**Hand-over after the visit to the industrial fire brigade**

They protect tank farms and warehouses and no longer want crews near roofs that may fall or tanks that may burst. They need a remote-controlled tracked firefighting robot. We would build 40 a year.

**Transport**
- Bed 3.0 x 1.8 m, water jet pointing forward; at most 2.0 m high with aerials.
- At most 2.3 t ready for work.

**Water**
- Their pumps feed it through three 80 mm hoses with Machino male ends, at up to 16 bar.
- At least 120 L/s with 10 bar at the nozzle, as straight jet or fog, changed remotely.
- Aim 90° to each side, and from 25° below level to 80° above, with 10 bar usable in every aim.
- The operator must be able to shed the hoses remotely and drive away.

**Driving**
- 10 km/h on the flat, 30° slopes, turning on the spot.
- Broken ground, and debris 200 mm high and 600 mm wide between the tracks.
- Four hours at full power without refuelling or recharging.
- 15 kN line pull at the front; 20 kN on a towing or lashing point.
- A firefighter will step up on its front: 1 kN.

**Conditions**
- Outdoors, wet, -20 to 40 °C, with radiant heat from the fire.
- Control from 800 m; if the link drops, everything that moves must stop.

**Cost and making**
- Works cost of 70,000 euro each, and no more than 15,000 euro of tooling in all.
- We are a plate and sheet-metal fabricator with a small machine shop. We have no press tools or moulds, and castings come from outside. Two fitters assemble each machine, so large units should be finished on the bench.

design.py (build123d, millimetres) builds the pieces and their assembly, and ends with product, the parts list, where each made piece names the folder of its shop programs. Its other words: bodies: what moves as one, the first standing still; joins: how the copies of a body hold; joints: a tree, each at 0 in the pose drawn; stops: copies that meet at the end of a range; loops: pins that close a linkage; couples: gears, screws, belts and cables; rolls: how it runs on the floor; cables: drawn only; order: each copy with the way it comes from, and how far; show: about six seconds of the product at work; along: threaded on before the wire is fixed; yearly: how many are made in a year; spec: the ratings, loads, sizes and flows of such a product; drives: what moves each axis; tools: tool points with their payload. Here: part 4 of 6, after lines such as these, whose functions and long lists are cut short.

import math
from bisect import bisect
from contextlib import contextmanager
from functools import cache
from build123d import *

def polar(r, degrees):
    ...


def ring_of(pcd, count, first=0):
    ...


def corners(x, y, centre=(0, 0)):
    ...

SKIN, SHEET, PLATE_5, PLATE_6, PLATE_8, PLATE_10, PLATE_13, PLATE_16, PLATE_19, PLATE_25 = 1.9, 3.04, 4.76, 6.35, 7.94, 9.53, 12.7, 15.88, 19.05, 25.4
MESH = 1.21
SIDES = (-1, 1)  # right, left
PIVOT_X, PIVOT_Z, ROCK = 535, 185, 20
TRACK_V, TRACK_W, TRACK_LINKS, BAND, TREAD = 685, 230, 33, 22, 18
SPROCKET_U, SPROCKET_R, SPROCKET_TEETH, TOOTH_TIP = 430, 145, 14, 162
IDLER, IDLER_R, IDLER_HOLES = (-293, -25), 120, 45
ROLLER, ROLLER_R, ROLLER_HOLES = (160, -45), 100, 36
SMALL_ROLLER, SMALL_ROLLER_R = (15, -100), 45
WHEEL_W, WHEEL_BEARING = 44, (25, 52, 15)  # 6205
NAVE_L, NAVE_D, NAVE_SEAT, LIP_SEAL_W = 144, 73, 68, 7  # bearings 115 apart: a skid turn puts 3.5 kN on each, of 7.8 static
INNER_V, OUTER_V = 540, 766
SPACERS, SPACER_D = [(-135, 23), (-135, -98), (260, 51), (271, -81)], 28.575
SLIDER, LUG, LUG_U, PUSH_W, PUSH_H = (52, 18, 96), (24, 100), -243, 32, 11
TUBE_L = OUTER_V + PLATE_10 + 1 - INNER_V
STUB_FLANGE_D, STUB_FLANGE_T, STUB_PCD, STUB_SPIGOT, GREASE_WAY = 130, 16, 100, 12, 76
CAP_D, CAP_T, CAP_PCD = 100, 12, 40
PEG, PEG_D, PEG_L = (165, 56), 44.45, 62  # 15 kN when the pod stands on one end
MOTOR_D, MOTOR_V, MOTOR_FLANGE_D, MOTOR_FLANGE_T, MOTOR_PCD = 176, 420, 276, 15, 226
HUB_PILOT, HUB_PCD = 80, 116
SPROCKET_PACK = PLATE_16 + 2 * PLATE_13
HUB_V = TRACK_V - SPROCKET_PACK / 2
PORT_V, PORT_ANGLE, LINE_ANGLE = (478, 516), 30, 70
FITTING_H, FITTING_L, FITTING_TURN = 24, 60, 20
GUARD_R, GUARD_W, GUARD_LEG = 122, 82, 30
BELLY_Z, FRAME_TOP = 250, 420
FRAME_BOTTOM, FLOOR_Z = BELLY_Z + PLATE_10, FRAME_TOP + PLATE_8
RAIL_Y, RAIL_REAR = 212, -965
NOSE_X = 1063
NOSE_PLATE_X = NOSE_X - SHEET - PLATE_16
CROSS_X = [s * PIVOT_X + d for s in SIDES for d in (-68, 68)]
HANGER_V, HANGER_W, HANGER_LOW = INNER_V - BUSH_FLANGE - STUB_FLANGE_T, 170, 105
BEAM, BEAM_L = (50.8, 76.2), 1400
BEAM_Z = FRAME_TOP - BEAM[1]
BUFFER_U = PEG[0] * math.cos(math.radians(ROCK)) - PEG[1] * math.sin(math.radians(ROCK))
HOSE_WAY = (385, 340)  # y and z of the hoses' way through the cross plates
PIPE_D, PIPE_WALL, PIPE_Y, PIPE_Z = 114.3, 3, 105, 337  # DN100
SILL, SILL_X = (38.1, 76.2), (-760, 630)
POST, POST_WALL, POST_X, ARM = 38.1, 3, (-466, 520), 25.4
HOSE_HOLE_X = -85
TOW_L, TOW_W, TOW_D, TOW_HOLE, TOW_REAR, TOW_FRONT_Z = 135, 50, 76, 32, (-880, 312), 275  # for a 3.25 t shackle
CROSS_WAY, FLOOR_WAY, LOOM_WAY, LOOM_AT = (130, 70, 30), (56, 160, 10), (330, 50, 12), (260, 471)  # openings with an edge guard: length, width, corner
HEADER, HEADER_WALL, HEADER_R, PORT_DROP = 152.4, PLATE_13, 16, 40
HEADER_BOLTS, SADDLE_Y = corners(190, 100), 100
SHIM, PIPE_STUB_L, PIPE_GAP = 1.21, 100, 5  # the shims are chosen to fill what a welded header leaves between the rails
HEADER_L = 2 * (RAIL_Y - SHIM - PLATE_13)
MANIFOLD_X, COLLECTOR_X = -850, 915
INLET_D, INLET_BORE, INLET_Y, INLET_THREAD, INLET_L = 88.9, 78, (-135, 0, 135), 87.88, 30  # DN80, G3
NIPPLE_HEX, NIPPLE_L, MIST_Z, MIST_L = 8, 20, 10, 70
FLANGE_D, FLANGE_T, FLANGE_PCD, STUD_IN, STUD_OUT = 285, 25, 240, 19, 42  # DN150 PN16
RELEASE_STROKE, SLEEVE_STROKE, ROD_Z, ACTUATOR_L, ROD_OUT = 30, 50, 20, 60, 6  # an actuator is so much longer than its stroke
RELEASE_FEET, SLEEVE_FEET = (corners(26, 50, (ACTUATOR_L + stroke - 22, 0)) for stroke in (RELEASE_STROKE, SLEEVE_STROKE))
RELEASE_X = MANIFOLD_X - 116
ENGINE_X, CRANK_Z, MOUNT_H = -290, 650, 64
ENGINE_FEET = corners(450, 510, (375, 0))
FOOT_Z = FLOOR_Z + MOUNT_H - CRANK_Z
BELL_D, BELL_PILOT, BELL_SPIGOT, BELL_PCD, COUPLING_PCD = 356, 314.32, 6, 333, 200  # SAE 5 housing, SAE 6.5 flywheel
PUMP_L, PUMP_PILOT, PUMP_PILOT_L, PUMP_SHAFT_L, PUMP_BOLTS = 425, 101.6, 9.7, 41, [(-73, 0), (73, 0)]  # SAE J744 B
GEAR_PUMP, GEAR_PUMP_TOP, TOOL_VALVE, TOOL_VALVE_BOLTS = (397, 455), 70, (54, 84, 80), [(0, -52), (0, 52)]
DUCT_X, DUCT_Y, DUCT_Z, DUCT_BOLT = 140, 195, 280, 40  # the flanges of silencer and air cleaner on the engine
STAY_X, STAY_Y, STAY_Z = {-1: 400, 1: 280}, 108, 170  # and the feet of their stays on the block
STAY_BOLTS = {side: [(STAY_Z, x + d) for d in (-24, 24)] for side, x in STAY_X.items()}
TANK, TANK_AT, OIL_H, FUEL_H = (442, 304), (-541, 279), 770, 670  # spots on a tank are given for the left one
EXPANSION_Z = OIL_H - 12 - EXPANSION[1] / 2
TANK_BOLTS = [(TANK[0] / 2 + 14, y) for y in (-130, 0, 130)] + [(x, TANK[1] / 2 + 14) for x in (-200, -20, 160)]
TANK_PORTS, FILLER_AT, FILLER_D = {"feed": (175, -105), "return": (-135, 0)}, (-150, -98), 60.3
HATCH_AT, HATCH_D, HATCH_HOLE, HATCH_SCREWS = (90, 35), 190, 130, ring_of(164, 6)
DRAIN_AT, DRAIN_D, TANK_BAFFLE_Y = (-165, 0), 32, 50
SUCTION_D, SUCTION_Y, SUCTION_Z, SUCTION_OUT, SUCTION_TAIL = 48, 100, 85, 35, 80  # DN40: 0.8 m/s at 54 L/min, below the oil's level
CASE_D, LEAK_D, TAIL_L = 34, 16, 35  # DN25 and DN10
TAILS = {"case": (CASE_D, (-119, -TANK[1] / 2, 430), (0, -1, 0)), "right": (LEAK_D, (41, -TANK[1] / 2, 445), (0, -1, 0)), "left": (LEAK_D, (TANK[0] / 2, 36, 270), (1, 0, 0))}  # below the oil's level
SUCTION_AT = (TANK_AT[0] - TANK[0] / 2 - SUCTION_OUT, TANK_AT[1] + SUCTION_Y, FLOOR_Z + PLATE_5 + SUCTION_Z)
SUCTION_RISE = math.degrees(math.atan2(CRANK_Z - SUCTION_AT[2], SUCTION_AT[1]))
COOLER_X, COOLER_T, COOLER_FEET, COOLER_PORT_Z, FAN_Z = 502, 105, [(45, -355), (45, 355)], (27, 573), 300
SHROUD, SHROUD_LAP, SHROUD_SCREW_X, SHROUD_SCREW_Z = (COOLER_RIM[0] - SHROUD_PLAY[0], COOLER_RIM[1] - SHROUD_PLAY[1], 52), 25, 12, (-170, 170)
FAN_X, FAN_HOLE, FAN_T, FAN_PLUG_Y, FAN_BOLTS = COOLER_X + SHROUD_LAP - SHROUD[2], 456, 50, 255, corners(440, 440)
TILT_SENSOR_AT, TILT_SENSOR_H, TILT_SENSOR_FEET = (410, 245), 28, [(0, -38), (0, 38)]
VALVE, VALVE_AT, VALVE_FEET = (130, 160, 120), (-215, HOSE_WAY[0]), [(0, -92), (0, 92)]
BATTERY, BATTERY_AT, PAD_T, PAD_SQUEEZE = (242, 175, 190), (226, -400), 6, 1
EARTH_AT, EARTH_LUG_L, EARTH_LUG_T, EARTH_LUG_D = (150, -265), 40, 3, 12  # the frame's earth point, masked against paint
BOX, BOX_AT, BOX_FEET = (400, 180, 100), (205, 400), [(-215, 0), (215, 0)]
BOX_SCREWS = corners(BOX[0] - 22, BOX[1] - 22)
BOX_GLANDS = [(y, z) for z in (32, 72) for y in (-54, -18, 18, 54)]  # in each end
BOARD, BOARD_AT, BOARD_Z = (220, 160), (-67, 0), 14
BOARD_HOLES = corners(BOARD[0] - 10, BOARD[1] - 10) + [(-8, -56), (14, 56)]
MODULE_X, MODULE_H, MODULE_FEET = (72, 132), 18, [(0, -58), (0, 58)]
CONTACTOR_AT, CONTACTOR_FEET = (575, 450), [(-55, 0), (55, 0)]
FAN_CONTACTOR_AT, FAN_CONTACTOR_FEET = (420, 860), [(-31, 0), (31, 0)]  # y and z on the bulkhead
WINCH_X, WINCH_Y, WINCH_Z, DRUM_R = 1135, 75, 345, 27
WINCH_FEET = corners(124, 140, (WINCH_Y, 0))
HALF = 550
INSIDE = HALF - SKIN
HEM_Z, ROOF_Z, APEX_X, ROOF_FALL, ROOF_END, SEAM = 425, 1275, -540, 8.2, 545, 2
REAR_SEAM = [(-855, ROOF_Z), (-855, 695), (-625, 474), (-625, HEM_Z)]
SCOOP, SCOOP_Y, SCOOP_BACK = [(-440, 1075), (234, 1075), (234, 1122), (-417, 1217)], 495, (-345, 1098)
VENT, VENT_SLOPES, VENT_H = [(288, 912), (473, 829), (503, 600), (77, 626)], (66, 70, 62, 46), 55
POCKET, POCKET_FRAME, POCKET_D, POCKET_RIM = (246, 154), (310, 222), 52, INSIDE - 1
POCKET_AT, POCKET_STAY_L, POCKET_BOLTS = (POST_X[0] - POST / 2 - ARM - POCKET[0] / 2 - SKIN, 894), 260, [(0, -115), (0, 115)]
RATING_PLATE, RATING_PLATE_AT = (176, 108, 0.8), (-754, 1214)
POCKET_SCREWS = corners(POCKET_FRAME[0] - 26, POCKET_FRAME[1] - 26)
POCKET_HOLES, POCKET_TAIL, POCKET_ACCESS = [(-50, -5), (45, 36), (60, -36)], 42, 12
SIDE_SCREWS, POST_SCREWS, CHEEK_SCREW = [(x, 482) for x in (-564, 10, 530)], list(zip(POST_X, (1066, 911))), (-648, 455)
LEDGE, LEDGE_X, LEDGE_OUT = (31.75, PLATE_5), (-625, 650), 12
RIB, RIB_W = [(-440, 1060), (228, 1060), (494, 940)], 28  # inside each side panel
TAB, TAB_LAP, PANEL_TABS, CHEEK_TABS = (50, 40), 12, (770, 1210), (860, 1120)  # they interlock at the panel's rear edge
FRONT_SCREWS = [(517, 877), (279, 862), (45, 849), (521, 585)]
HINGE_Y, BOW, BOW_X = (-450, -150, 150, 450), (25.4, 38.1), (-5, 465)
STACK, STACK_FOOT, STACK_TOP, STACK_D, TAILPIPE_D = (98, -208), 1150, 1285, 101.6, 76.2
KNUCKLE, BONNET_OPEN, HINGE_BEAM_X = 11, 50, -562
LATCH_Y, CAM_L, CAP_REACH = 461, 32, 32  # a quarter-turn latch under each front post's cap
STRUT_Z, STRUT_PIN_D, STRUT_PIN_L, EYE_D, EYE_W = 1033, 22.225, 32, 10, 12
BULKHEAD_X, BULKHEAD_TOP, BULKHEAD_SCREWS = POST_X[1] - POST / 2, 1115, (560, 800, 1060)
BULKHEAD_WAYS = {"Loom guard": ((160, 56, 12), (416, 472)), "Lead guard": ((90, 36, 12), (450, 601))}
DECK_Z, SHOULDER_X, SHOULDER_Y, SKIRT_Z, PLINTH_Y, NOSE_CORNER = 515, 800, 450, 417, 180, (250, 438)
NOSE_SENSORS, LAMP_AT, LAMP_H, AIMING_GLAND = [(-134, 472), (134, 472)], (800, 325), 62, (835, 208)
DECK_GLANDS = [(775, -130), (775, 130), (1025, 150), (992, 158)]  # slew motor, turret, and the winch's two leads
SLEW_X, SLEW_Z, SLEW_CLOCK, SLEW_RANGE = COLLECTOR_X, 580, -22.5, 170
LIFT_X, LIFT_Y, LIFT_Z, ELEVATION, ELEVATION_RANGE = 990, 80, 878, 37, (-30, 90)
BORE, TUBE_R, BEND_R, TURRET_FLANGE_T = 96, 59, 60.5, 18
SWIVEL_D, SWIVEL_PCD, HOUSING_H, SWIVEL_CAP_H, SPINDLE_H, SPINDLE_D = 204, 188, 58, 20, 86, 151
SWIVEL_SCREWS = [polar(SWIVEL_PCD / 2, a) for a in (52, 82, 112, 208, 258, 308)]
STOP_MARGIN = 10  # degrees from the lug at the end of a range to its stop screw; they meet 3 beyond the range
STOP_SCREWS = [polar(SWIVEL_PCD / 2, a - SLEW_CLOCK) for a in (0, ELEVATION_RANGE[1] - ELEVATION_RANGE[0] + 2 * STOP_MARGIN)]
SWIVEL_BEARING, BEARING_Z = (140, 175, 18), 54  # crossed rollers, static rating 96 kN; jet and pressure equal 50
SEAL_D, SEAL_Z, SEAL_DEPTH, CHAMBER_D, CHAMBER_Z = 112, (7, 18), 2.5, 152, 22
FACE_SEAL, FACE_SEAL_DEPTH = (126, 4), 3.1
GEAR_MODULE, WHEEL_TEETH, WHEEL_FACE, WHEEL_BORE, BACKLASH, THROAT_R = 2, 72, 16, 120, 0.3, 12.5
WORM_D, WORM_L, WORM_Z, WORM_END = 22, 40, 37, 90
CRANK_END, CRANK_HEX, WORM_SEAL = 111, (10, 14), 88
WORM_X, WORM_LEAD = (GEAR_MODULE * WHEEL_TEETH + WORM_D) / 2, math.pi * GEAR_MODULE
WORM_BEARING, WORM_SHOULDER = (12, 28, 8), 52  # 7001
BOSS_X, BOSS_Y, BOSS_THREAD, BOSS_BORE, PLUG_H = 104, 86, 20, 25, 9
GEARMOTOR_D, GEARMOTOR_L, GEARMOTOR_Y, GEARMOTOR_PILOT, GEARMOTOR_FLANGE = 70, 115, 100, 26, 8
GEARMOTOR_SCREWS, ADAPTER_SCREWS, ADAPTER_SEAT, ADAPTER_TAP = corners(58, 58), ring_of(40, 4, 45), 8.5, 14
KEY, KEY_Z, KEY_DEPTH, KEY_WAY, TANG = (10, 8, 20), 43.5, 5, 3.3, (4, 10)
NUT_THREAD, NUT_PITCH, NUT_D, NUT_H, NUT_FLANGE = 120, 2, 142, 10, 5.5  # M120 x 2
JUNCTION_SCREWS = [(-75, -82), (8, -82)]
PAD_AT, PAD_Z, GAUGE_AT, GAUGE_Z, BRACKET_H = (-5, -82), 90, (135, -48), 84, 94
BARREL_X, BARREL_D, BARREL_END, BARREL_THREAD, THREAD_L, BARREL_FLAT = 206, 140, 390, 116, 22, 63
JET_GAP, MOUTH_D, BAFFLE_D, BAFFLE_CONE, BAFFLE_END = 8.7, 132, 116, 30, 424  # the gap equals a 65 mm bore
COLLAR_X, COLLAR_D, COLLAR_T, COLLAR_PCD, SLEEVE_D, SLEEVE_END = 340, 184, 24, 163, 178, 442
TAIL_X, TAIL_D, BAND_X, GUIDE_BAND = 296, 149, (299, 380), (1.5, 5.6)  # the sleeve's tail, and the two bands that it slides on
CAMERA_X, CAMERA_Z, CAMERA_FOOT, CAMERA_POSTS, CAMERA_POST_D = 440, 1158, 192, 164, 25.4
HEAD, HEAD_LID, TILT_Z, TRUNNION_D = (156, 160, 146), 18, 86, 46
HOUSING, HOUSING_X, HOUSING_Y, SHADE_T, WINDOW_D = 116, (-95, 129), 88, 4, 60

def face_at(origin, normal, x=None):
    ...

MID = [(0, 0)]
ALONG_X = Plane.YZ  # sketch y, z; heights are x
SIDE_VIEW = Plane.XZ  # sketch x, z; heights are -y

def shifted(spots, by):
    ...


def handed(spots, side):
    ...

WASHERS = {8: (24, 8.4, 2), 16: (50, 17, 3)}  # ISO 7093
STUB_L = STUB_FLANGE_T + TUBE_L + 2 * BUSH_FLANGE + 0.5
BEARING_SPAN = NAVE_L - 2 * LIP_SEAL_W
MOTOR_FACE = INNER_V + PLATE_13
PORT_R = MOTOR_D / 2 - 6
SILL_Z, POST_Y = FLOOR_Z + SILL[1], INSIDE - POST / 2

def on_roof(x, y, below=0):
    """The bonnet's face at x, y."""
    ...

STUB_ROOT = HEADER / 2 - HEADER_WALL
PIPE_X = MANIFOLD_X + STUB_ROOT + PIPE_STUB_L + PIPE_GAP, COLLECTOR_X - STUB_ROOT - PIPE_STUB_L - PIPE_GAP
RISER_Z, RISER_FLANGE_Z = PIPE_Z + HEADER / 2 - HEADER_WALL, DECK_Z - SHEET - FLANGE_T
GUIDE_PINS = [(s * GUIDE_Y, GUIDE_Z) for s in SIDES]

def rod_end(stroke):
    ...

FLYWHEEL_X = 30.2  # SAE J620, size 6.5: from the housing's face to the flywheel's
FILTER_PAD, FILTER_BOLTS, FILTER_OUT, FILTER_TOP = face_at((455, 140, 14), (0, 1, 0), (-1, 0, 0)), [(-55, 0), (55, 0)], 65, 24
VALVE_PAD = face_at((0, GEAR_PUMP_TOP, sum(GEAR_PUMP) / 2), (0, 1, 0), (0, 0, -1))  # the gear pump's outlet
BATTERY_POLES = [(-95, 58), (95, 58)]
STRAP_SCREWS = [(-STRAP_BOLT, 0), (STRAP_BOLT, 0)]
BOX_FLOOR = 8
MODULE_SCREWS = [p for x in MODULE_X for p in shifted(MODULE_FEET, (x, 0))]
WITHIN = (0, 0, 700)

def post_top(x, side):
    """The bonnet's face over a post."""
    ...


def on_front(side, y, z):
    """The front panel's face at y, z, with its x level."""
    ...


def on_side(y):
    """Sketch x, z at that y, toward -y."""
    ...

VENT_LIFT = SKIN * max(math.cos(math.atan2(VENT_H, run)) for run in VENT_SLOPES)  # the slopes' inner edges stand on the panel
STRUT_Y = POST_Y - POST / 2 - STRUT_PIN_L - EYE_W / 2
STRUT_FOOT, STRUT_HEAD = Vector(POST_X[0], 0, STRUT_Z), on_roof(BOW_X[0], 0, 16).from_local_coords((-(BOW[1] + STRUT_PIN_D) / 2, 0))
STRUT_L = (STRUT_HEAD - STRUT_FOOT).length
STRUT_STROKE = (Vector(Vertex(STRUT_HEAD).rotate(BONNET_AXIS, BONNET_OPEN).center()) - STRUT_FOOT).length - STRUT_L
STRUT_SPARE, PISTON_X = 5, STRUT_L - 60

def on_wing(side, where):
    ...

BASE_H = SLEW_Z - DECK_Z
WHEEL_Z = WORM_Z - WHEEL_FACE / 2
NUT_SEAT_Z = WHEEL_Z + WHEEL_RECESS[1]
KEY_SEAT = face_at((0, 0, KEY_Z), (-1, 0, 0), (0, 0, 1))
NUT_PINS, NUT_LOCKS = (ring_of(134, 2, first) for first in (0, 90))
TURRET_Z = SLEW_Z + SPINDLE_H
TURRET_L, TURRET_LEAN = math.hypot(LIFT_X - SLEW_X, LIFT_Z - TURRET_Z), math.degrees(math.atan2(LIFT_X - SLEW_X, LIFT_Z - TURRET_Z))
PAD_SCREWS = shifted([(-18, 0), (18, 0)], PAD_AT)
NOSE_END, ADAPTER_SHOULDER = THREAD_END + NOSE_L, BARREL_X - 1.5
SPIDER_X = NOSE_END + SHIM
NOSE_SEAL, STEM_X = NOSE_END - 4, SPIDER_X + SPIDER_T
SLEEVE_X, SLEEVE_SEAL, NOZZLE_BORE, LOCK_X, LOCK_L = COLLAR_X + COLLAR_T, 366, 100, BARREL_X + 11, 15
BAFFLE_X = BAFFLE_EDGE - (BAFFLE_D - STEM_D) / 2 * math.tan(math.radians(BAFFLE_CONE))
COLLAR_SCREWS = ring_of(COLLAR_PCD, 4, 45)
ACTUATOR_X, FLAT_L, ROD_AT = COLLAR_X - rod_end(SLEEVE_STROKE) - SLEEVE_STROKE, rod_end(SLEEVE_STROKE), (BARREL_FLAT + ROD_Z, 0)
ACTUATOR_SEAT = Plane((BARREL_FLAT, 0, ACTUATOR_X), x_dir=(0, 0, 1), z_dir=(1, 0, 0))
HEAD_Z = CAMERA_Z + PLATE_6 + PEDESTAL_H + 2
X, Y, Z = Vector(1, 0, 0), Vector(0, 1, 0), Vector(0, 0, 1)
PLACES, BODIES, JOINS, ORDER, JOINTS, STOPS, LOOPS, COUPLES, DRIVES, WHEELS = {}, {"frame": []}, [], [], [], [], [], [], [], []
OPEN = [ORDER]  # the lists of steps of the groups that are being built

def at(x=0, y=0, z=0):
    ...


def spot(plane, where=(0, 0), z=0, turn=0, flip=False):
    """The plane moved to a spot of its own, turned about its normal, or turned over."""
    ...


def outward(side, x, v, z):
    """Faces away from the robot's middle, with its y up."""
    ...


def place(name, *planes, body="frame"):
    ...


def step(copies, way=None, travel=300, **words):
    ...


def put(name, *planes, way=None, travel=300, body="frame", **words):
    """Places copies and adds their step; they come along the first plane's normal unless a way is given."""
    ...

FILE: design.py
def fasten(name, plane, spots=MID, z=0, body="frame", then=()):
    """Screws whose heads, or nuts whose faces, lie z above the plane; then: the rest of their way out."""
    clear = 2 + (24 if "nut" in name.lower() else float(name.rpartition("x")[2]))
    way = {"path": [list(move) for move in (plane.z_dir * clear, *then)]} if then else {"travel": clear}
    return put(name, *[spot(plane, where, z) for where in spots], body=body, **way)


def through(name, plane, t, nut, then=(), body="frame"):
    """A unit that stands in a hole of a sheet, and the nut behind it."""
    put(name, plane, travel=60, body=body)
    fasten(nut, spot(plane, z=-t, flip=True), body=body, then=then)


def in_hood(name, plane, nut, body="frame"):
    """The nut comes up through the middle of the hood."""
    through(name, plane, SKIN, nut, [Vector(WITHIN) - plane.origin, Z * -500], body)


def join(kind, firsts, seconds):
    JOINS.extend([a, b, kind] for a in firsts for b in seconds)


@contextmanager
def group(name, way=None, travel=300, **words):
    OPEN.append([])
    yield
    steps = OPEN.pop()
    placed = {"from": list(way), "travel": travel} if way and OPEN[-1] else {}
    OPEN[-1] += [{"group": name, "steps": steps}, {"put": ["@" + name], **placed, **words}]


def joint(name, on, moves, plane, kind="hinge", **words):
    JOINTS.append({"name": name, "type": kind, "on": on, "moves": moves, "at": list(plane.origin), "axis": list(plane.z_dir), **words})


def drive(name, by, rated, peak, speed, **words):
    DRIVES.append({"joint": name, "by": by, "rated": rated, "peak": peak, "speed": speed, **words})


def bearing(name, plane, inner, outer, way, travel=100):
    """Puts both rings in, and gives them."""
    rings = place(name + " inner ring", plane, body=inner), place(name + " outer ring", plane, body=outer)
    step(rings[0] + rings[1], way, travel)
    return rings


def pin_plane(point, side):
    return face_at(point + Y * side * (POST_Y - POST / 2), (0, -side, 0))


def plan_frame():
    belly = put("Belly plate", at(z=BELLY_Z))
    rails = put("Rail", *[on_side(s * (RAIL_Y + PLATE_13 / 2)) for s in SIDES], way=Z)
    crosses = put("Cross plate", *[ALONG_X.offset(x) for x in CROSS_X], way=Z)
    join("weld", rails, belly + crosses + put("Nose plate", ALONG_X.offset(NOSE_PLATE_X)))
    for side, rail in zip(SIDES, rails):
        face = RAIL_Y + PLATE_13
        join("weld", put("Tow eye", Plane((TOW_REAR[0], side * (face + PLATE_16 / 2), TOW_REAR[1]), x_dir=-X, z_dir=Y), way=Y * side), [rail])
        join("weld", put("Tow eye", Plane((CROSS_X[-1] + PLATE_10 / 2, side * face, TOW_FRONT_Z + PLATE_16 / 2), x_dir=X, z_dir=Z * side), way=Y * side), [rail, crosses[-1]])
    beams = put("Side beam", *[at(0, s * (HANGER_V - BEAM[0] / 2), BEAM_Z + BEAM[1] / 2) for s in SIDES])
    join("weld", beams, crosses)
    for k, end in enumerate(SIDES):
        for side, beam in zip(SIDES, beams):
            join("weld", put("Hanger", outward(side, end * PIVOT_X, HANGER_V, PIVOT_Z)), [beam, *crosses[2 * k:2 * k + 2]])
    floor = put("Floor", at(z=FRAME_TOP))
    join("weld", floor, rails + beams)
    for side in SIDES:
        sill = put("Sill", at(0, side * POST_Y, FLOOR_Z + SILL[1] / 2))
        join("weld", sill + put("Ledge", at(0, side * (HALF + LEDGE_OUT - LEDGE[0] / 2), FRAME_TOP - LEDGE[1] / 2), way=Y * side), floor)
        for name, x in zip(("Rear post", "Front post"), POST_X):
            post = put(name, at(x, side * POST_Y, SILL_Z))
            join("weld", post, sill + put("Post cap", spot(post_top(x, side), z=-SKIN - PLATE_10, turn=90 + 90 * side)))
            if x < 0:
                join("weld", post, put("Post arm", at(HINGE_BEAM_X, side * POST_Y, ROOF_Z - SKIN - BOW[0] - ARM / 2), way=-X) + put("Strut pin", pin_plane(STRUT_FOOT, side)))
    with group("front frame", Z):
        front = put("Front frame", at())
        for side in SIDES:
            join("press", front, put("Clinch nut", *[spot(on_front(side, *where), z=-SKIN - SHEET, flip=True) for where in FRONT_SCREWS], travel=20))
    join("weld", front + put("Battery tray", at(*BATTERY_AT, FLOOR_Z)), floor)
    # The guards are strips that are pushed onto the edge all round; drawn as rings that are opened
    put("Cross plate guard", *[spot(ALONG_X, (s * HOSE_WAY[0], HOSE_WAY[1]), x + PLATE_10 / 2) for x in CROSS_X for s in SIDES], in_place="opened")
    put("Floor guard", *[at(HOSE_HOLE_X, s * HOSE_WAY[0], FLOOR_Z) for s in SIDES], in_place="opened")
    put("Front frame guard", *[on_front(s, *LOOM_AT).offset(-SKIN) for s in SIDES], in_place="opened")


def plan_header(name, plane, inlets=()):
    """Stubs and inlets are welded all round before the caps go on; it is passivated and tested on the bench."""
    box = put(name, plane)
    stubs = put("Pipe stub", *[face_at(plane.origin + plane.x_dir * STUB_ROOT + Y * s * PIPE_Y, tuple(plane.x_dir)) for s in SIDES])
    join("weld", box, stubs + (put("Hose inlet", *inlets) if inlets else []))
    for side in SIDES:
        join("weld", box, put("Header cap", outward(side, plane.origin.X, HEADER_L / 2, PIPE_Z)))
    return box, stubs


def bolt_header(x):
    for side in SIDES:
        put("Header shim", outward(side, x, RAIL_Y - SHIM, PIPE_Z), way=-Z)
        fasten("Hex bolt M12x30", outward(side, x, RAIL_Y + PLATE_13, PIPE_Z), HEADER_BOLTS)


def plan_waterway():
    collector_at, manifold_at = spot(at(COLLECTOR_X, 0, PIPE_Z), turn=180), at(MANIFOLD_X, 0, PIPE_Z)
    back, pad = face_at((RELEASE_X, 0, PIPE_Z), (-1, 0, 0), (0, -1, 0)), spot(at(RELEASE_X + rod_end(RELEASE_STROKE), 0, PIPE_Z + HEADER / 2), turn=180)
    pair = lambda x: [face_at((x, s * PIPE_Y, PIPE_Z), (1, 0, 0), (0, s, 0)) for s in SIDES]
    with group("collector", Z):
        collector, front_stubs = plan_header("Collector", collector_at)
        uprights = put("Riser", at(COLLECTOR_X, 0, RISER_Z)) + put("Saddle", *[outward(s, COLLECTOR_X, SADDLE_Y, PIPE_Z + HEADER / 2) for s in SIDES], way=Z)
        join("weld", uprights, collector + put("Riser flange", at(COLLECTOR_X, 0, RISER_FLANGE_Z)))
    bolt_header(COLLECTOR_X)
    couplings = put("Pipe coupling", *pair(PIPE_X[1] + PIPE_GAP / 2), path=[[-52, 0, 0], [0, 0, -250]])
    pipes = put("Water pipe", *pair(PIPE_X[0]), way=-X, travel=1900)
    couplings = couplings + put("Pipe coupling", *pair(PIPE_X[0] - PIPE_GAP / 2), way=-X, travel=400)
    inlets = [face_at((MANIFOLD_X - HEADER / 2, y, PIPE_Z), (-1, 0, 0), (0, -1, 0)) for y in INLET_Y]
    with group("manifold", -X):
        manifold, rear_stubs = plan_header("Manifold", manifold_at, inlets)
        join("weld", manifold, put("Actuator pad", pad) + put("Guide block", *[spot(ALONG_X, (y, PIPE_Z + z), MANIFOLD_X) for y, z in GUIDE_PINS], way=Z))
    bolt_header(MANIFOLD_X)
    for coupling, *ends in zip(couplings, 2 * pipes, front_stubs + rear_stubs):
        join("clamp", [coupling], ends)
    put("Drain cock", face_at((MANIFOLD_X + HEADER / 2, 0, PIPE_Z - PORT_DROP), (1, 0, 0)), path=[[14, 0, 0], [0, 0, -200]])
    for name, z in (("Double nipple", 0), ("Mist valve", MIST_Z)):
        put(name, face_at((COLLECTOR_X - HEADER / 2 - z, 0, PIPE_Z - PORT_DROP), (-1, 0, 0), (0, -1, 0)), path=[[-14, 0, 0], [0, 0, -200]])
    seat = pad.offset(PLATE_10)
    actuator = step(place("Release actuator", seat) + place("Release actuator rod", seat, body="release"), Z)
    fasten("Cap screw M5x12", seat, RELEASE_FEET, 5)
    for inlet in inlets:
        step(place("Release socket", inlet) + place("Release plug", inlet) + place("Release sleeve", inlet, body="release"), -X)
    put("Guide pin", *[spot(back, where, flip=True) for where in GUIDE_PINS], way=-X, body="release")
    put("Release plate", back, way=Z, body="release")
    fasten("Stainless cap screw M10x25", back, GUIDE_PINS, PLATE_10, "release")
    fasten("Stainless cap screw M6x20", back, [(0, seat.origin.Z + ROD_Z - PIPE_Z)], PLATE_10, "release")
    joint("hose release", "frame", "release", back.shift_origin((RELEASE_X, 0, seat.origin.Z + ROD_Z)), "slide", range=[0, RELEASE_STROKE])
    STOPS.extend({"joint": "hose release", "at": end, "between": actuator} for end in (0, RELEASE_STROKE))
    drive("hose release", actuator, 500, 750, 10, brake=True)  # its brake is the lead screw, which locks itself


PODS = {f"{fore} {hand}": (end, side) for end, fore in ((1, "front"), (-1, "rear")) for side, hand in ((-1, "right"), (1, "left"))}


def port_plane(end, side, v, angle=PORT_ANGLE):
    """A travel motor's port, with x toward the pivot."""
    way = Vector(-end * polar(1, angle)[1], 0, polar(1, angle)[0])
    return Plane(Vector(end * (PIVOT_X + SPROCKET_U), side * v, PIVOT_Z) + way * PORT_R, x_dir=way.cross(Y) * end, z_dir=way)


def fitting_plane(end, side, v):
    """The elbows lead their hoses down and inboard, and pass under the bodywork to 26 degrees of rock."""
    return spot(port_plane(end, side, v), turn=end * side * FITTING_TURN)


def plan_pod(name, end, side):
    pod, out, sprocket_at = name + " pod", Y * side, (SPROCKET_U, 0)
    axial = lambda uw, v: outward(side, end * (PIVOT_X + uw[0]), v, PIVOT_Z + uw[1])
    inward = lambda uw, v: spot(axial(uw, v), flip=True)
    flat = lambda uw, v: Plane(axial(uw, v).origin, x_dir=X * end, z_dir=-Y * end)
    axis = lambda uw: Plane(axial(uw, TRACK_V).origin, z_dir=Y)

    def lug(face):
        plane = Plane(axial((LUG_U, IDLER[1]), 0).origin + Y * face.origin.Y + X * end * PLATE_16 / 2, x_dir=face.z_dir, z_dir=X * end)
        return put("Tension lug", plane, way=face.z_dir, body=pod), plane

    def pushing_screws(lug_at):
        pushes = [(PUSH_H, s * PUSH_W) for s in SIDES]
        fasten("Nut M10", lug_at, pushes, PLATE_16 / 2, pod, [lug_at.x_dir * 200])
        fasten("Hex bolt M10x70", lug_at, pushes, IDLER[0] + SLIDER[1] + 70 - LUG_U - PLATE_16 / 2, pod, [lug_at.x_dir * 200])

    def faces(face, spots, z=0):
        return [Plane(axial(uw, 0).origin + Y * face.origin.Y + face.z_dir * z, x_dir=X * end, z_dir=face.z_dir) for uw in spots]

    def bolt_idler(face):
        put("Tension slider", *faces(face, [IDLER]), body=pod)
        put("Hex bolt M16x50", *faces(face, [IDLER], PLATE_16), travel=55, body=pod)

    inner_face, outer_face, posts = inward(MID[0], INNER_V), axial(MID[0], OUTER_V + PLATE_10), [*SPACERS, ROLLER, SMALL_ROLLER]
    put("Stub axle", axial(MID[0], HANGER_V))
    fasten("Hex bolt M12x40", inward(MID[0], HANGER_V - PLATE_25), ring_of(STUB_PCD, 6))
    buffers = put("Buffer", *[face_at((end * PIVOT_X + s * BUFFER_U, side * (HANGER_V - BEAM[0] / 2), BEAM_Z), (0, 0, -1)) for s in SIDES])
    with group(pod, out, 500):
        plate = put("Inner plate", flat(MID[0], INNER_V + PLATE_13 / 2), body=pod)
        tube = put("Pivot tube", axial(MID[0], INNER_V), body=pod)
        pegs = put("Stop peg", *[inward((s * end * PEG[0], PEG[1]), INNER_V) for s in SIDES], body=pod)
        inner_lug, inner_lug_at = lug(inner_face)
        guard = put("Motor guard", flat(sprocket_at, INNER_V - GUARD_W / 2), way=-out, body=pod)
        join("weld", plate, tube + pegs + inner_lug + guard)
        rib_at = Plane(axial((0, PLATE_8 / 2 - GUARD_R - PLATE_5), INNER_V).origin, x_dir=X * end, z_dir=-Z * end * side)
        join("weld", put("Pod rib", rib_at, way=-out, body=pod), plate + guard)
        for plane in (inward(MID[0], INNER_V), axial(MID[0], INNER_V + TUBE_L)):
            join("press", tube, put("Pivot bush", plane, body=pod))
        seat = Plane(axial(sprocket_at, MOTOR_FACE).origin, x_dir=port_plane(end, side, 0).z_dir.cross(out), z_dir=out)
        motor = step(place("Travel motor", seat, body=pod) + place("Travel motor hub", axial(sprocket_at, MOTOR_FACE), body=name + " sprocket"), out)
        fasten("Hex bolt M12x30", axial(sprocket_at, MOTOR_FACE), ring_of(MOTOR_PCD, 6), MOTOR_FLANGE_T, pod)
        put("Hose fitting", *[fitting_plane(end, side, v) for v in PORT_V], body=pod)
        rim, sprocket, _ = (put(kind, flat(sprocket_at, TRACK_V + k * (PLATE_16 + PLATE_13) / 2), way=out, body=name + " sprocket") for k, kind in ((-1, "Sprocket rim"), (0, "Sprocket"), (1, "Sprocket rim")))
        fasten("Hex bolt M12x55", axial(sprocket_at, HUB_V), ring_of(HUB_PCD, 6), SPROCKET_PACK, name + " sprocket")
        pushing_screws(inner_lug_at)
        for uw in posts:  # each is bolted as it is stood on the plate
            put("Pod spacer" if uw in SPACERS else "Wheel axle", axial(uw, MOTOR_FACE), body=pod)
            put("Hex bolt M16x40", *faces(inner_face, [uw]), travel=45, body=pod)
        put("Wheel axle", axial(IDLER, MOTOR_FACE), body=pod)
        bolt_idler(inner_face)
        wheels = {}
        for kind, uw in (("Idler", IDLER), ("Roller", ROLLER), ("Small roller", SMALL_ROLLER)):
            body, near, far = f"{name} {kind.lower()}", TRACK_V - BEARING_SPAN / 2, TRACK_V + BEARING_SPAN / 2
            with group(body, out):
                wheels[body] = hub = put(kind if uw == SMALL_ROLLER else "Wheel hub", axial(uw, near - LIP_SEAL_W), body=body)
                if uw != SMALL_ROLLER:
                    wheels[body] = put(kind, axial(uw, TRACK_V - WHEEL_W / 2), body=body)
                    join("press", hub, wheels[body])
                first = bearing("Wheel bearing", axial(uw, near), pod, body, -out)
                put("Middle sleeve", axial(uw, near + WHEEL_BEARING[2]), body=pod)
                second = bearing("Wheel bearing", axial(uw, far - WHEEL_BEARING[2]), pod, body, out)
                seals = put("Lip seal", axial(uw, near - LIP_SEAL_W), way=-out, body=body) + put("Lip seal", inward(uw, far + LIP_SEAL_W), way=out, body=body)
                for plane in (inward(uw, near), axial(uw, far)):
                    put("Outer sleeve", plane, body=pod)
            join("press", hub, first[1] + second[1] + seals)
            joint(body, pod, body, axis(uw))
        track = put("Track", flat(MID[0], TRACK_V), body=pod, in_place="opened")  # endless: it is bent over the sprocket with the idler drawn back, and is drawn at rest on its pod
        with group(name + " outer plate", out):
            outer_plate = put("Outer plate", flat(MID[0], OUTER_V + PLATE_10 / 2), body=pod)
            outer_lug, outer_lug_at = lug(outer_face)
            join("weld", outer_plate, outer_lug)
            pushing_screws(outer_lug_at)
        washers = put("Washer M16", *faces(outer_face, posts), travel=20, body=pod)
        put("Hex bolt M16x40", *faces(outer_face, posts, WASHERS[16][2]), travel=45, body=pod)
        join("press", [washers[posts.index(ROLLER)]], put("Axle cap", *faces(outer_face, [ROLLER]), travel=30, body=pod))
        bolt_idler(outer_face)
    cap = axial(MID[0], HANGER_V + STUB_L)
    put("Pivot cap", cap)
    fasten("Button screw M8x25", cap, ring_of(CAP_PCD, 6), CAP_T)
    put("Grease nipple", cap.offset(CAP_T))
    joint(name + " rock", "frame", pod, axis(MID[0]), range=[-ROCK, ROCK], holds_by="load")  # the ground holds and moves it
    STOPS.extend({"joint": name + " rock", "at": -s * ROCK, "between": [peg, buffer]} for s, peg, buffer in zip(SIDES, pegs, buffers))
    joint(name + " drive", pod, name + " sprocket", axis(sprocket_at))
    drive(name + " drive", motor, 600, 850, 1200, brake=True)  # 210 cm3 at 21 and 30 MPa
    COUPLES.extend({"follows": body, "drive": name + " drive", "between": wheel + rim, "belt": track[0]} for body, wheel in wheels.items())
    WHEELS.append([name + " drive", sprocket[0]])  # it rolls on the track, which lies on the floor


def plan_power():
    crank = at(ENGINE_X, 0, CRANK_Z)
    bell = face_at(crank.origin, (-1, 0, 0), (0, -1, 0))
    put("Engine mount", *[at(ENGINE_X + x, y, FLOOR_Z) for x, y in ENGINE_FEET])
    fasten("Nut M12", spot(at(ENGINE_X, 0, FRAME_TOP), flip=True), ENGINE_FEET)
    with group("power unit", Z, 1000):
        put("Engine", crank)
        put("Coupling", bell.offset(-FLYWHEEL_X))
        fasten("Cap screw M8x20", bell, ring_of(COUPLING_PCD, 6), 8 - FLYWHEEL_X)
        put("Pump plate", bell)
        fasten("Hex bolt M10x30", bell, ring_of(BELL_PCD, 8, 22.5), PLATE_16)
        put("Pump", bell.offset(PLATE_16))
        fasten("Hex bolt M12x30", bell, PUMP_BOLTS, PLATE_16 + 16)
        pad = Plane(bell.offset(PLATE_16).location * VALVE_PAD.location)
        put("Tool valve", pad)
        fasten("Cap screw M8x20", pad, TOOL_VALVE_BOLTS, 8)
        pad = Plane(crank.location * FILTER_PAD.location)
        put("Fuel filter", pad)
        fasten("Cap screw M8x20", pad, FILTER_BOLTS, 8)
        for side, name in zip(SIDES, ("Silencer", "Air cleaner")):
            put(name, crank, way=Y * side)
            fasten("Cap screw M8x20", bell, [(-side * DUCT_Y, DUCT_Z + s * DUCT_BOLT) for s in SIDES], 10 - DUCT_X)
            put("Cap screw M8x20", *[outward(side, ENGINE_X + x, STAY_Y + 8, CRANK_Z + z) for z, x in STAY_BOLTS[side]], travel=25)
    for x, y in ENGINE_FEET:
        fasten("Hex bolt M12x30", crank, [(x, y)], FOOT_Z + 12, then=[Z * 140, Y * y * 2])
    plan_cooler()

def plan_tanks():
    for side, kind, height in ((1, "Oil", OIL_H), (-1, "Fuel", FUEL_H)):
        foot = at(TANK_AT[0], side * TANK_AT[1], FLOOR_Z)
        plate = lambda z, t: spot(foot, z=z + t * (side < 0), flip=side < 0)  # turned over for the right tank
        on_top = lambda where: spot(foot, *handed([where], side), PLATE_5 + height + PLATE_6)
        with group(kind.lower() + " tank", Z, 1000):
            bottom = put("Tank bottom", plate(0, PLATE_5))
            walls = put(kind + " tank wall", foot.offset(PLATE_5)) + put(kind + (" tank outlet wall" if side > 0 else " tank wall"), spot(foot, z=PLATE_5, turn=180))
            join("weld", walls[:1], walls[1:])
            if side > 0:
                join("weld", walls[1:], put("Suction elbow", spot(face_at(Vector(SUCTION_AT) + X * SUCTION_OUT, (-1, 0, 0), (0, -1, 0)), turn=SUCTION_RISE)))
                join("weld", walls[1:], put("Expansion box", face_at(foot.origin + (-TANK[0] / 2, 0, PLATE_5 + EXPANSION_Z), (-1, 0, 0))))
                for d, where, way in TAILS.values():
                    join("weld", walls[:1], put("Case drain tail" if d == CASE_D else "Leak oil tail", face_at(foot.offset(PLATE_5).origin + where, way), travel=20))
            join("weld", walls, bottom + put("Tank baffle", outward(side, TANK_AT[0], TANK_AT[1] + TANK_BAFFLE_Y, FLOOR_Z + PLATE_5), way=Z, travel=800))
            top = put("Tank top", plate(PLATE_5 + height, PLATE_6), way=Z)
            join("weld", top, walls + put("Filler", on_top(FILLER_AT)))
            join("weld", bottom, put("Drain plug", spot(foot, DRAIN_AT, flip=True)))
            put("Cleaning cover", on_top(HATCH_AT))
            fasten("Cap screw M6x12", on_top(HATCH_AT), HATCH_SCREWS, 6)
            for name, port in zip(("Oil sender", "Return filter") if side > 0 else ("Suction pipe", "Return pipe"), TANK_PORTS.values()):
                put(name, on_top(port), travel=FUEL_H + 30)
        fasten("Cap screw M8x16", foot, handed(TANK_BOLTS, side), PLATE_5)
        valves = at(VALVE_AT[0], side * VALVE_AT[1], FLOOR_Z)
        put("Valve block", valves, travel=900)
        fasten("Cap screw M8x20", valves, VALVE_FEET, PLATE_13)


def plan_cooler():
    foot, shroud = at(COOLER_X, 0, FLOOR_Z), face_at((FAN_X, 0, FLOOR_Z + FAN_Z), (-1, 0, 0))
    flanks = [outward(s, COOLER_X + SHROUD_SCREW_X, SHROUD[0] / 2, FLOOR_Z + FAN_Z + z) for s in SIDES for z in SHROUD_SCREW_Z]
    with group("cooler", Z, 1000):
        put("Cooler", foot)
        with group("fan", -X):
            tray = put("Fan shroud", shroud.offset(-SHROUD[2]))
            join("press", tray, put("Clinch nut", *[spot(shroud, where, -SKIN, flip=True) for where in FAN_BOLTS], travel=20))
            for flank in flanks:
                join("press", tray, put("Clinch nut", spot(flank, z=-SKIN, flip=True), travel=20))
            put("Fan", shroud)
            fasten("Cap screw M6x16", shroud, FAN_BOLTS, 6)
        for flank in flanks:
            fasten("Cap screw M6x20", flank, z=330 - SHROUD[0] / 2)
    fasten("Cap screw M8x20", foot, COOLER_FEET, 12)
    wall, back = ALONG_X.offset(BULKHEAD_X), face_at((BULKHEAD_X - SHEET, *FAN_CONTACTOR_AT), (-1, 0, 0))
    with group("bulkhead", Z, 800):
        sheet = put("Bulkhead", wall)
        join("glue", sheet, put("Bulkhead seal", *[at(BULKHEAD_X - SHEET / 2, s * 277, BULKHEAD_TOP) for s in SIDES]))
        join("press", sheet, put("Clinch nut", *[spot(wall, where) for where in shifted(FAN_CONTACTOR_FEET, FAN_CONTACTOR_AT)], travel=20))
        for name, (_, where) in BULKHEAD_WAYS.items():
            put(name, spot(wall, where), in_place="opened")
        put("Fan contactor", back)
        fasten("Cap screw M6x12", back, FAN_CONTACTOR_FEET, 4)
    for side in SIDES:
        fasten("Cap screw M6x12", face_at((BULKHEAD_X - SHEET, side * POST_Y, 0), (-1, 0, 0), (0, -1, 0)), [(0, z) for z in BULKHEAD_SCREWS], then=[Y * side * 100])


def plan_electrics():
    for s in SIDES:
        put("Battery", at(BATTERY_AT[0] + s * (BATTERY[0] / 2 + 0.05), BATTERY_AT[1], FLOOR_Z), travel=900)
    foot = at(*BATTERY_AT, FLOOR_Z)
    with group("battery strap", Z, 900):
        join("glue", put("Battery strap", foot), put("Battery pad", foot.offset(BATTERY[2] - PAD_SQUEEZE), way=-Z))
    fasten("Cap screw M8x12", foot, STRAP_SCREWS, PLATE_13 + SHEET)
    join("clamp", put("Main fuse", spot(Plane(PLACES["Battery"][1]), BATTERY_POLES[1], BATTERY[2])), ["Battery-2"])
    foot = at(*EARTH_AT, FLOOR_Z)
    put("Earth lug", foot)
    fasten("Cap screw M8x12", foot, z=EARTH_LUG_T)
    foot = at(*BOX_AT, FLOOR_Z)
    with group("control box", Z, 900):
        put("Control box", foot)
        for s in SIDES:
            put("Gland", *[face_at(foot.origin + (s * BOX[0] / 2, y, z), (s, 0, 0)) for y, z in BOX_GLANDS], travel=20)
        put("Controller board", spot(foot, BOARD_AT, BOARD_Z))
        fasten("Cap screw M3x8", foot, shifted(BOARD_HOLES, BOARD_AT), BOARD_Z + 1.6)
        for name, x in zip(("Radio receiver", "Video transmitter"), MODULE_X):
            put(name, spot(foot, (x, 0), BOX_FLOOR))
        fasten("Cap screw M4x8", foot, MODULE_SCREWS, BOX_FLOOR + 3)
        put("Control box lid", foot.offset(BOX[2]))
        fasten("Cap screw M5x16", foot, BOX_SCREWS, BOX[2] + 6)
    fasten("Cap screw M8x16", foot, BOX_FEET, 6)
    foot = at(*TILT_SENSOR_AT, FLOOR_Z)
    put("Tilt sensor", foot, travel=900)
    fasten("Cap screw M8x16", foot, TILT_SENSOR_FEET, 6)
    foot = at(*CONTACTOR_AT, FLOOR_Z)
    put("Winch contactor", foot, path=[[0, 0, 130], [-150, 0, 0], [0, 0, 900]])
    fasten("Cap screw M8x20", foot, CONTACTOR_FEET, 10, then=[Y * -70, Vector(-150, 0, 700)])


def plan_deck():
    with group("deck", Z, 700):
        top = put("Deck top", at())
        for side, hand in zip(SIDES, ("Right", "Left")):
            gusset = put("Deck gusset", at(0, (side - 1) * (PLINTH_Y - SHEET / 2)), way=Y * side)
            wing = put(hand + " wing", at(), way=Vector(0, side, 1).normalized())
            join("weld", top + wing, gusset + put(hand + " skirt", at(), way=Vector(1, side, 0).normalized()))
        for side, name in zip(SIDES, ("Driving camera", "Range finder")):
            through(name, spot(ALONG_X, NOSE_SENSORS[side > 0], NOSE_X), SHEET, "Thin nut M16x1.5")
            seat = on_wing(side, LAMP_AT)
            ball = at(*seat.offset(18).origin)
            step(place("Lamp foot", seat) + place("Lamp", ball) + place("Lamp lens", ball), seat.z_dir)
            fasten("Thin nut M12", spot(seat, z=-SHEET, flip=True))
        for seat in (*[at(*where, DECK_Z) for where in DECK_GLANDS], on_wing(-1, AIMING_GLAND)):
            through("Gland", seat, SHEET, "Thin nut M16x1.5")
    drum = at(WINCH_X, 0, WINCH_Z)
    winch = step(place("Winch", drum) + place("Winch drum", drum, body="winch drum"), X)
    fasten("Cap screw M10x25", ALONG_X, shifted(WINCH_FEET, (0, WINCH_Z)), NOSE_X + 10)
    join("linked", put("Winch rope", drum, body="winch drum", in_place="wound"), winch[1:])
    joint("winch", "frame", "winch drum", face_at((WINCH_X, WINCH_Y, WINCH_Z), (0, 1, 0)))
    drive("winch", winch, 450, 600, 120, brake=True)  # 15 kN on the first layer of rope
    put("Front panel", at(), travel=800)
    for side in SIDES:
        put("Button screw M6x10", *[on_front(side, *where) for where in FRONT_SCREWS], travel=20)


SLEW = spot(at(SLEW_X, 0, SLEW_Z), turn=SLEW_CLOCK)
LIFT = Plane((LIFT_X, LIFT_Y, LIFT_Z), x_dir=Z, z_dir=-Y)
AIM = Plane(Pos(LIFT_X, 0, LIFT_Z) * Rot(0, -ELEVATION, 0))  # the elbow's coordinates
JET = Plane(AIM.origin, x_dir=Y, z_dir=AIM.x_dir)


def worm_plane(swivel, toward):
    """Along the worm toward its motor, with x toward the wheel."""
    return Plane(swivel.from_local_coords((WORM_X, 0, WORM_Z)), x_dir=-swivel.x_dir, z_dir=swivel.y_dir * toward)


def plan_swivel(name, kind, swivel, toward, fixed, turning, spindle, lug_angle, stops):
    """The stop lug, and everything that goes on over the spindle's nose."""
    down, worm_body, along = -swivel.z_dir, name + " worm", worm_plane(swivel, toward)
    end, face = spot(along, flip=True), along.offset(GEARMOTOR_Y)
    lug = Plane(spot(swivel, turn=lug_angle).location * SIDE_VIEW.location)
    join("weld", spindle, put("Stop lug", lug, way=lug.x_dir, body=turning))
    with group(name + " cap", down):
        put(kind + " cap", swivel.offset(HOUSING_H), body=fixed)
        fasten("Stainless cap screw M6x16", swivel, stops, HOUSING_H + SWIVEL_CAP_H, fixed)
    inner, _ = bearing("Swivel bearing", swivel.offset(BEARING_Z), turning, fixed, down)
    join("press", inner, spindle)
    put("Key", Plane(swivel.location * KEY_SEAT.offset(WHEEL_BORE / 2 - KEY_DEPTH).location), travel=100, body=turning)
    wheel = put("Worm wheel", swivel.offset(WHEEL_Z), way=down, body=turning)
    put("Wheel nut", swivel.offset(NUT_SEAT_Z - NUT_H), way=down, body=turning)
    fasten("Set screw M4x5", spot(swivel, z=WHEEL_Z, flip=True), NUT_LOCKS, 5, turning)
    for z in SEAL_Z[::-1]:
        put("Spindle seal", swivel.offset(z), way=down, body=turning)
    with group(name + " housing", down):
        put(kind + " housing", swivel, body=fixed)
        far, _ = bearing("Worm bearing", end.offset(WORM_SHOULDER), worm_body, fixed, end.z_dir, 60)
        put("Worm plug", end.offset(BOSS_Y), travel=80, body=fixed)
        put("Lock nut", end.offset(BOSS_Y), travel=60, body=fixed)
        put("Grease nipple", Plane(swivel.from_local_coords((BOSS_X, 0, WORM_Z)), z_dir=swivel.x_dir), travel=20, body=fixed)
    with group(worm_body, along.z_dir, 200, lead=WORM_LEAD, at=list(along.origin)):
        worm = put("Worm", along, body=worm_body)
        put("Worm seal", end.offset(WORM_SEAL), travel=60, body=worm_body)
    near, _ = bearing("Worm bearing", along.offset(WORM_SHOULDER), worm_body, fixed, along.z_dir, 60)
    join("press", far + near, worm)
    put("Motor adapter", along.offset(BOSS_Y), travel=60, body=fixed)
    fasten("Cap screw M5x20", along, ADAPTER_SCREWS, BOSS_Y + ADAPTER_SEAT, fixed)
    motor = step(place("Gearmotor", face, body=fixed) + place("Gearmotor shaft", face, body=worm_body), along.z_dir, 60)
    fasten("Cap screw M5x16", face, GEARMOTOR_SCREWS, GEARMOTOR_FLANGE, fixed)
    put("Face seal", swivel.offset(FACE_SEAL_DEPTH / 2), way=down, body=fixed)
    joint(worm_body, fixed, worm_body, along)
    drive(name, motor, 150, 260, 9, brake=True)  # 4.8 N m at 108 rpm, 72:1 at 45%; its brake is the worm, which locks itself
    return worm + wheel


def plan_nozzle():
    """The barrel is screwed on while it is round; the actuator, which would strike the elbow, follows from the side."""
    with group("nozzle", JET.z_dir, 60, lead=2, at=list(JET.origin)):
        put("Barrel", JET, body="barrel")
        put("Nozzle seal", JET.offset(SLEEVE_SEAL), body="barrel")
        put("Guide band", *[JET.offset(x) for x in BAND_X], body="barrel", in_place="opened")
        put("Spider", JET.offset(SPIDER_X), way=-JET.z_dir, body="barrel")
        put("Stem", JET.offset(STEM_X), body="barrel")
        fasten("Stainless cap screw M12x45", spot(JET, z=SPIDER_X, flip=True), body="barrel")
        put("Fog sleeve", JET, way=-JET.z_dir, body="sleeve")
        put("Sleeve collar", JET, way=-JET.z_dir, body="sleeve")
        fasten("Cap screw M5x35", spot(JET, z=COLLAR_X, flip=True), COLLAR_SCREWS, body="sleeve")
        put("Baffle", JET.offset(BAFFLE_X), body="barrel")
        fasten("Stainless cap screw M12x70", JET, z=BAFFLE_END - 6, body="barrel")
        put("Timing shim", JET.offset(NOSE_END), way=-JET.z_dir, body="barrel")
    put("Lock knob", spot(AIM, (LOCK_X, 0), BARREL_THREAD / 2 + LOCK_L), travel=20, body="barrel")
    seat = Plane(JET.location * ACTUATOR_SEAT.location)
    with group("sleeve drive", seat.z_dir, 60):
        actuator = step(place("Sleeve actuator", seat, body="barrel") + place("Sleeve actuator rod", spot(seat, (SLEEVE_STROKE, 0)), body="sleeve"))
        put("Shoulder screw", spot(JET, ROD_AT, COLLAR_X), travel=20, body="sleeve")
    fasten("Cap screw M5x12", seat, SLEEVE_FEET, 5, "barrel")
    joint("sleeve", "barrel", "sleeve", JET.offset(SLEEVE_X), "slide", range=[-SLEEVE_STROKE, 0])
    STOPS.extend({"joint": "sleeve", "at": end, "between": actuator} for end in (-SLEEVE_STROKE, 0))
    drive("sleeve", actuator, 500, 750, 10, brake=True)  # its brake is the lead screw, which locks itself


def plan_monitor():
    flipped = lambda spots: [(x, -y) for x, y in spots]
    # Hood and camera stand behind the monitor. The controller lets a straight jet slew past 100 degrees when it is raised 65, and past 130 when it is raised 85:
    # its edge then passes the camera by 40, however that is turned.
    # The jet pushes with 0.67 kN for each bar in the elbow, 10.7 kN at 16. The body rears on its free pods at 9.4 kN m, and the tracks skid or swing round at a friction of 0.5.
    # The controller keeps a factor of 1.25 on both, by allowing an aim only up to these pressures on level ground:
    #   elevation            -30  -15     0   15  30  40 and more
    #   slew to 15 degrees     8   10  11.5   14  16  16 bar
    #   any slew               7    7     8  9.5  13  16 bar
    # It takes off what the tilt sensor's slope uses up, and counts a lost pressure signal as 16 bar. If the pressure rises past the table, or the parked body pitches
    # or yaws by 2 degrees, it raises the nozzle and warns the operator.
    joint("slew", "frame", "turret", SLEW, range=[-SLEW_RANGE, SLEW_RANGE], after={"elevation": ELEVATION_RANGE[1] - ELEVATION})
    joint("elevation", "turret", "barrel", LIFT, range=[end - ELEVATION for end in ELEVATION_RANGE])
    put("Face seal", at(SLEW_X, 0, DECK_Z - SHEET + FACE_SEAL_DEPTH / 2))
    put("Flange stud", *[at(SLEW_X + x, y, DECK_Z - SHEET) for x, y in ring_of(FLANGE_PCD, 8)])
    put("Deck gasket", at(SLEW_X, 0, DECK_Z))
    with group("monitor", Z, 900):
        turret = put("Turret", Plane((SLEW_X, 0, TURRET_Z), x_dir=Y, z_dir=(polar(1, TURRET_LEAN)[0], 0, -polar(1, TURRET_LEAN)[1])), body="turret")
        spindle = put("Spindle", SLEW, way=-Z, body="turret")
        join("weld", turret, spindle + put("Turret flange", LIFT, body="turret"))
        COUPLES.append({"follows": "slew worm", "drive": "slew", "ratio": WHEEL_TEETH, "between": plan_swivel("slew", "Slew", SLEW, -1, "frame", "turret", spindle, 180 - SLEW_CLOCK, STOP_SCREWS[:1])})
        put("Monitor base", SLEW.offset(-BASE_H), way=-Z)
        fasten("Cap screw M8x90", spot(SLEW, z=-TURRET_FLANGE_T, flip=True), flipped(SWIVEL_SCREWS))
        with group("elbow", -Y, 400):
            elbow = put("Elbow", AIM, body="barrel")
            spindle = put("Spindle", LIFT, way=Y, body="barrel")
            join("weld", elbow, spindle + put("Nozzle adapter", JET, body="barrel"))
            lug_angle = ELEVATION - ELEVATION_RANGE[0] + STOP_MARGIN - SLEW_CLOCK
            COUPLES.append({"follows": "elevation worm", "drive": "elevation", "ratio": -WHEEL_TEETH, "between": plan_swivel("elevation", "Lift", LIFT, 1, "turret", "barrel", spindle, lug_angle, STOP_SCREWS)})
        fasten("Cap screw M8x90", spot(LIFT, z=-TURRET_FLANGE_T, flip=True), flipped(SWIVEL_SCREWS), body="turret")
        put("Junction box", LIFT.offset(-TURRET_FLANGE_T), way=X, body="turret")
        fasten("Cap screw M4x55", spot(LIFT, z=-TURRET_FLANGE_T - 46, flip=True), flipped(JUNCTION_SCREWS), body="turret")
        put("Adapter seal", JET.offset(NOSE_SEAL), body="barrel")
        plan_nozzle()
        put("Pressure sensor", spot(AIM, GAUGE_AT, GAUGE_Z), body="barrel")
        pad = spot(AIM, PAD_AT, PAD_Z)
        with group("aiming camera", AIM.z_dir):
            put("Camera bracket", pad, body="barrel")
            put("Aiming camera", pad.offset(BRACKET_H), body="barrel")
            fasten("Cap screw M6x12", spot(pad, z=BRACKET_H - PLATE_5, flip=True), shifted(PAD_SCREWS, [-c for c in PAD_AT]), body="barrel")
        fasten("Hex bolt M6x16", AIM, PAD_SCREWS, PAD_Z + PLATE_5, "barrel", then=[AIM.x_dir * -150])
    for x, y in ring_of(FLANGE_PCD, 8):
        aside = Vector(x, y, 0) * 2 if x > -1 else Vector(0, math.copysign(150, y), 0)
        put("Nut M20", Plane((SLEW_X + x, y, DECK_Z + 20), x_dir=(-y, x, 0), z_dir=Z), path=[[0, 0, 21], list(aside)])


PAN = at(CAMERA_X, 0, HEAD_Z)
TILT = Plane((CAMERA_X, 0, HEAD_Z + TILT_Z), x_dir=-Z, z_dir=Y)


def plan_camera():
    parts = place("Pedestal", at(CAMERA_X, 0, CAMERA_Z + PLATE_6), body="bonnet") + place("Camera head", PAN, body="camera head")
    for side, hand, window in ((-1, "Right", "Camera window"), (1, "Left", "Germanium window")):
        middle = at(CAMERA_X, side * (HOUSING_Y + HOUSING / 2), TILT.origin.Z)
        parts += place(hand + " camera housing", middle, body="cameras") + place(window, face_at(middle.origin + X * (HOUSING_X[1] + 3), (1, 0, 0)), body="cameras")
    step(parts, Z)
    for x, y in corners(CAMERA_POSTS, CAMERA_POSTS):
        fasten("Button screw M8x16", at(CAMERA_X, 0, CAMERA_Z), [(x, y)], PLATE_6, "bonnet", then=[Vector(0, 2 * y, 50), Z * 300])
    joint("pan", "bonnet", "camera head", PAN)
    joint("tilt", "camera head", "cameras", TILT, range=[-90, 90])
    for name, pair in (("pan", parts[:2]), ("tilt", parts[1:3])):
        drive(name, pair, 3, 4, 40, brake=True)  # its brake is the worm, which locks itself


def plan_bonnet():
    """The weldment; gives its roof."""
    part = lambda name, *planes, **words: put(name, *planes, body="bonnet", **words)
    roof = part("Roof", at())
    bows = part("Roof bow", *[on_roof(x, 0, SKIN + BOW[0] / 2) for x in BOW_X], way=-Z)
    join("weld", roof, bows + part("Stack", at(*STACK, STACK_FOOT)))
    join("weld", bows[:1], part("Strut pin", *[pin_plane(STRUT_HEAD, s) for s in SIDES], way=-on_roof(0, 0).z_dir))
    brow = part("Brow", at(), way=X)
    with group("cowl", X):
        cowl = part("Cowl", at())
        join("weld", cowl, part("Cowl mesh", at(), way=-X))
    join("weld", brow, roof + cowl)
    slope = Vector(SCOOP[2][0] - SCOOP[3][0], 0, SCOOP[2][1] - SCOOP[3][1])
    for side, hand in zip(SIDES, ("Right", "Left")):
        cheek = part("Cowl cheek", on_side(side * (HALF - SKIN / 2)), way=Y * side)
        ceiling = part("Scoop ceiling", Plane(Vector(SCOOP[3][0], side * (INSIDE + SCOOP_Y - 6) / 2, SCOOP[3][1]) + slope / 2, x_dir=slope, z_dir=slope.cross(Y)), way=-Z)
        join("weld", cheek, roof + cowl + ceiling)
        join("weld", ceiling, part(hand + " scoop", at(), way=-Z))
    for name, x in (("Front camera post", CAMERA_X + CAMERA_POSTS / 2), ("Rear camera post", CAMERA_X - CAMERA_POSTS / 2)):
        join("weld", roof, part(name, *[at(x, s * CAMERA_POSTS / 2, CAMERA_Z) for s in SIDES]))
    return roof


def plan_latch(side, name):
    seat = spot(on_roof(POST_X[1] + 2, side * LATCH_Y), turn=90 * side)
    latch = step(place("Latch", seat, body="bonnet") + place("Latch cam", seat, body=name), path=[list(seat.z_dir * -14), [8, 0, -30], [48, 0, -400], [0, side * 300, 0]])
    fasten("Panel nut", seat, body="bonnet")
    joint(name, "bonnet", name, spot(seat, flip=side > 0), range=[0, 90], holds_by=latch)


def plan_strut(side, name):
    along = (STRUT_HEAD - STRUT_FOOT).normalized()
    foot = Plane(STRUT_FOOT + Y * side * STRUT_Y, x_dir=along, z_dir=-Y)
    way_out = [[0, 0, -220], [60, 0, 0], [0, side * 300, 0]]
    strut = step(place("Gas strut rod", foot, body=name + " rod") + place("Gas strut", foot, body=name), path=[[0, -side * 18, 0], *way_out])
    for point in (STRUT_FOOT, STRUT_HEAD):
        seat = Plane(pin_plane(point, side).offset(STRUT_PIN_L + EYE_W + 0.35).origin, x_dir=Z, z_dir=-Y * side)
        put("E-clip", seat, body="frame" if point is STRUT_FOOT else "bonnet", path=[[0, 0, -16], [0, -side * 10, 0], *way_out])
    joint(name + " foot", "frame", name + " rod", foot)
    joint(name, name + " rod", name, Plane(foot.origin, z_dir=along), "slide", range=[-STRUT_SPARE, STRUT_STROKE])
    STOPS.extend({"joint": name, "at": end, "between": strut} for end in (-STRUT_SPARE, STRUT_STROKE))
    LOOPS.append({"between": [name, "bonnet"], "at": list(foot.origin + along * STRUT_L), "axis": list(Y)})
    return strut


def plan_pocket(side, hand, fittings):
    """Its leads and hoses are made up, and its terminals booted, before it is bolted on and the hood goes over it."""
    rim, stay = outward(side, POCKET_AT[0], POCKET_RIM, POCKET_AT[1]), at(POST_X[0] - (POST + ARM) / 2, side * POST_Y, POCKET_AT[1])
    with group(hand.lower() + " pocket", Y * side):
        join("weld", put("Pocket", rim), put("Pocket stay", stay, way=X))
        for name, where in zip(fittings, POCKET_HOLES):
            through(name, spot(rim, where, SKIN - POCKET_D), SKIN, "Panel nut")
    fasten("Cap screw M6x12", face_at(stay.origin, (-1, 0, 0)), POCKET_BOLTS, POST_WALL - ARM / 2, then=[-X * ARM])


def plan_side_panel(side, hand):
    """Its rear tabs are hooked behind the cheek, and it is swung shut."""
    face = lambda where: outward(side, where[0], HALF, where[1])
    pocket_at, seam = face(POCKET_AT), REAR_SEAM[0][0]
    with group(hand.lower() + " side panel", turn={"at": [seam, side * INSIDE, 0], "axis": list(Z), "angle": 6 * side}, path=[[TAB_LAP + 4, 0, 0], [0, side * 300, 0]]):
        panel = put("Side panel", on_side(side * (HALF - SKIN / 2)))
        join("weld", panel, put("Panel rib", at(0, side * (INSIDE - RIB_W / 2)), way=-Y * side))
        join("weld", panel, put("Panel tab", *[outward(side, seam - TAB_LAP + TAB[0] / 2, INSIDE, z) for z in PANEL_TABS], way=-Y * side))
        with group(hand.lower() + " vent", Y * side):
            vent = put(hand + " vent", at(0, side * (HALF + VENT_LIFT)))
            join("weld", vent, put("Vent mesh", on_side(side * (HALF + VENT_LIFT + VENT_H - SKIN - MESH / 2)), way=-Y * side))
        join("weld", vent, panel)
        join("press", panel, put("Clinch nut", *[spot(pocket_at, where, -SKIN, flip=True) for where in POCKET_SCREWS], travel=20))
        put("Pocket frame", pocket_at)
        fasten("Button screw M6x8", pocket_at, POCKET_SCREWS, SKIN)
        if side < 0:
            join("glue", panel, put("Rating plate", face(RATING_PLATE_AT)))
    put("Washer M8", *[face(where) for where in SIDE_SCREWS], travel=20)
    put("Button screw M8x45", *[face(where).offset(WASHERS[8][2]) for where in SIDE_SCREWS], face(CHEEK_SCREW), travel=50)
    put("Button screw M6x40", *[face(where) for where in POST_SCREWS], travel=45)
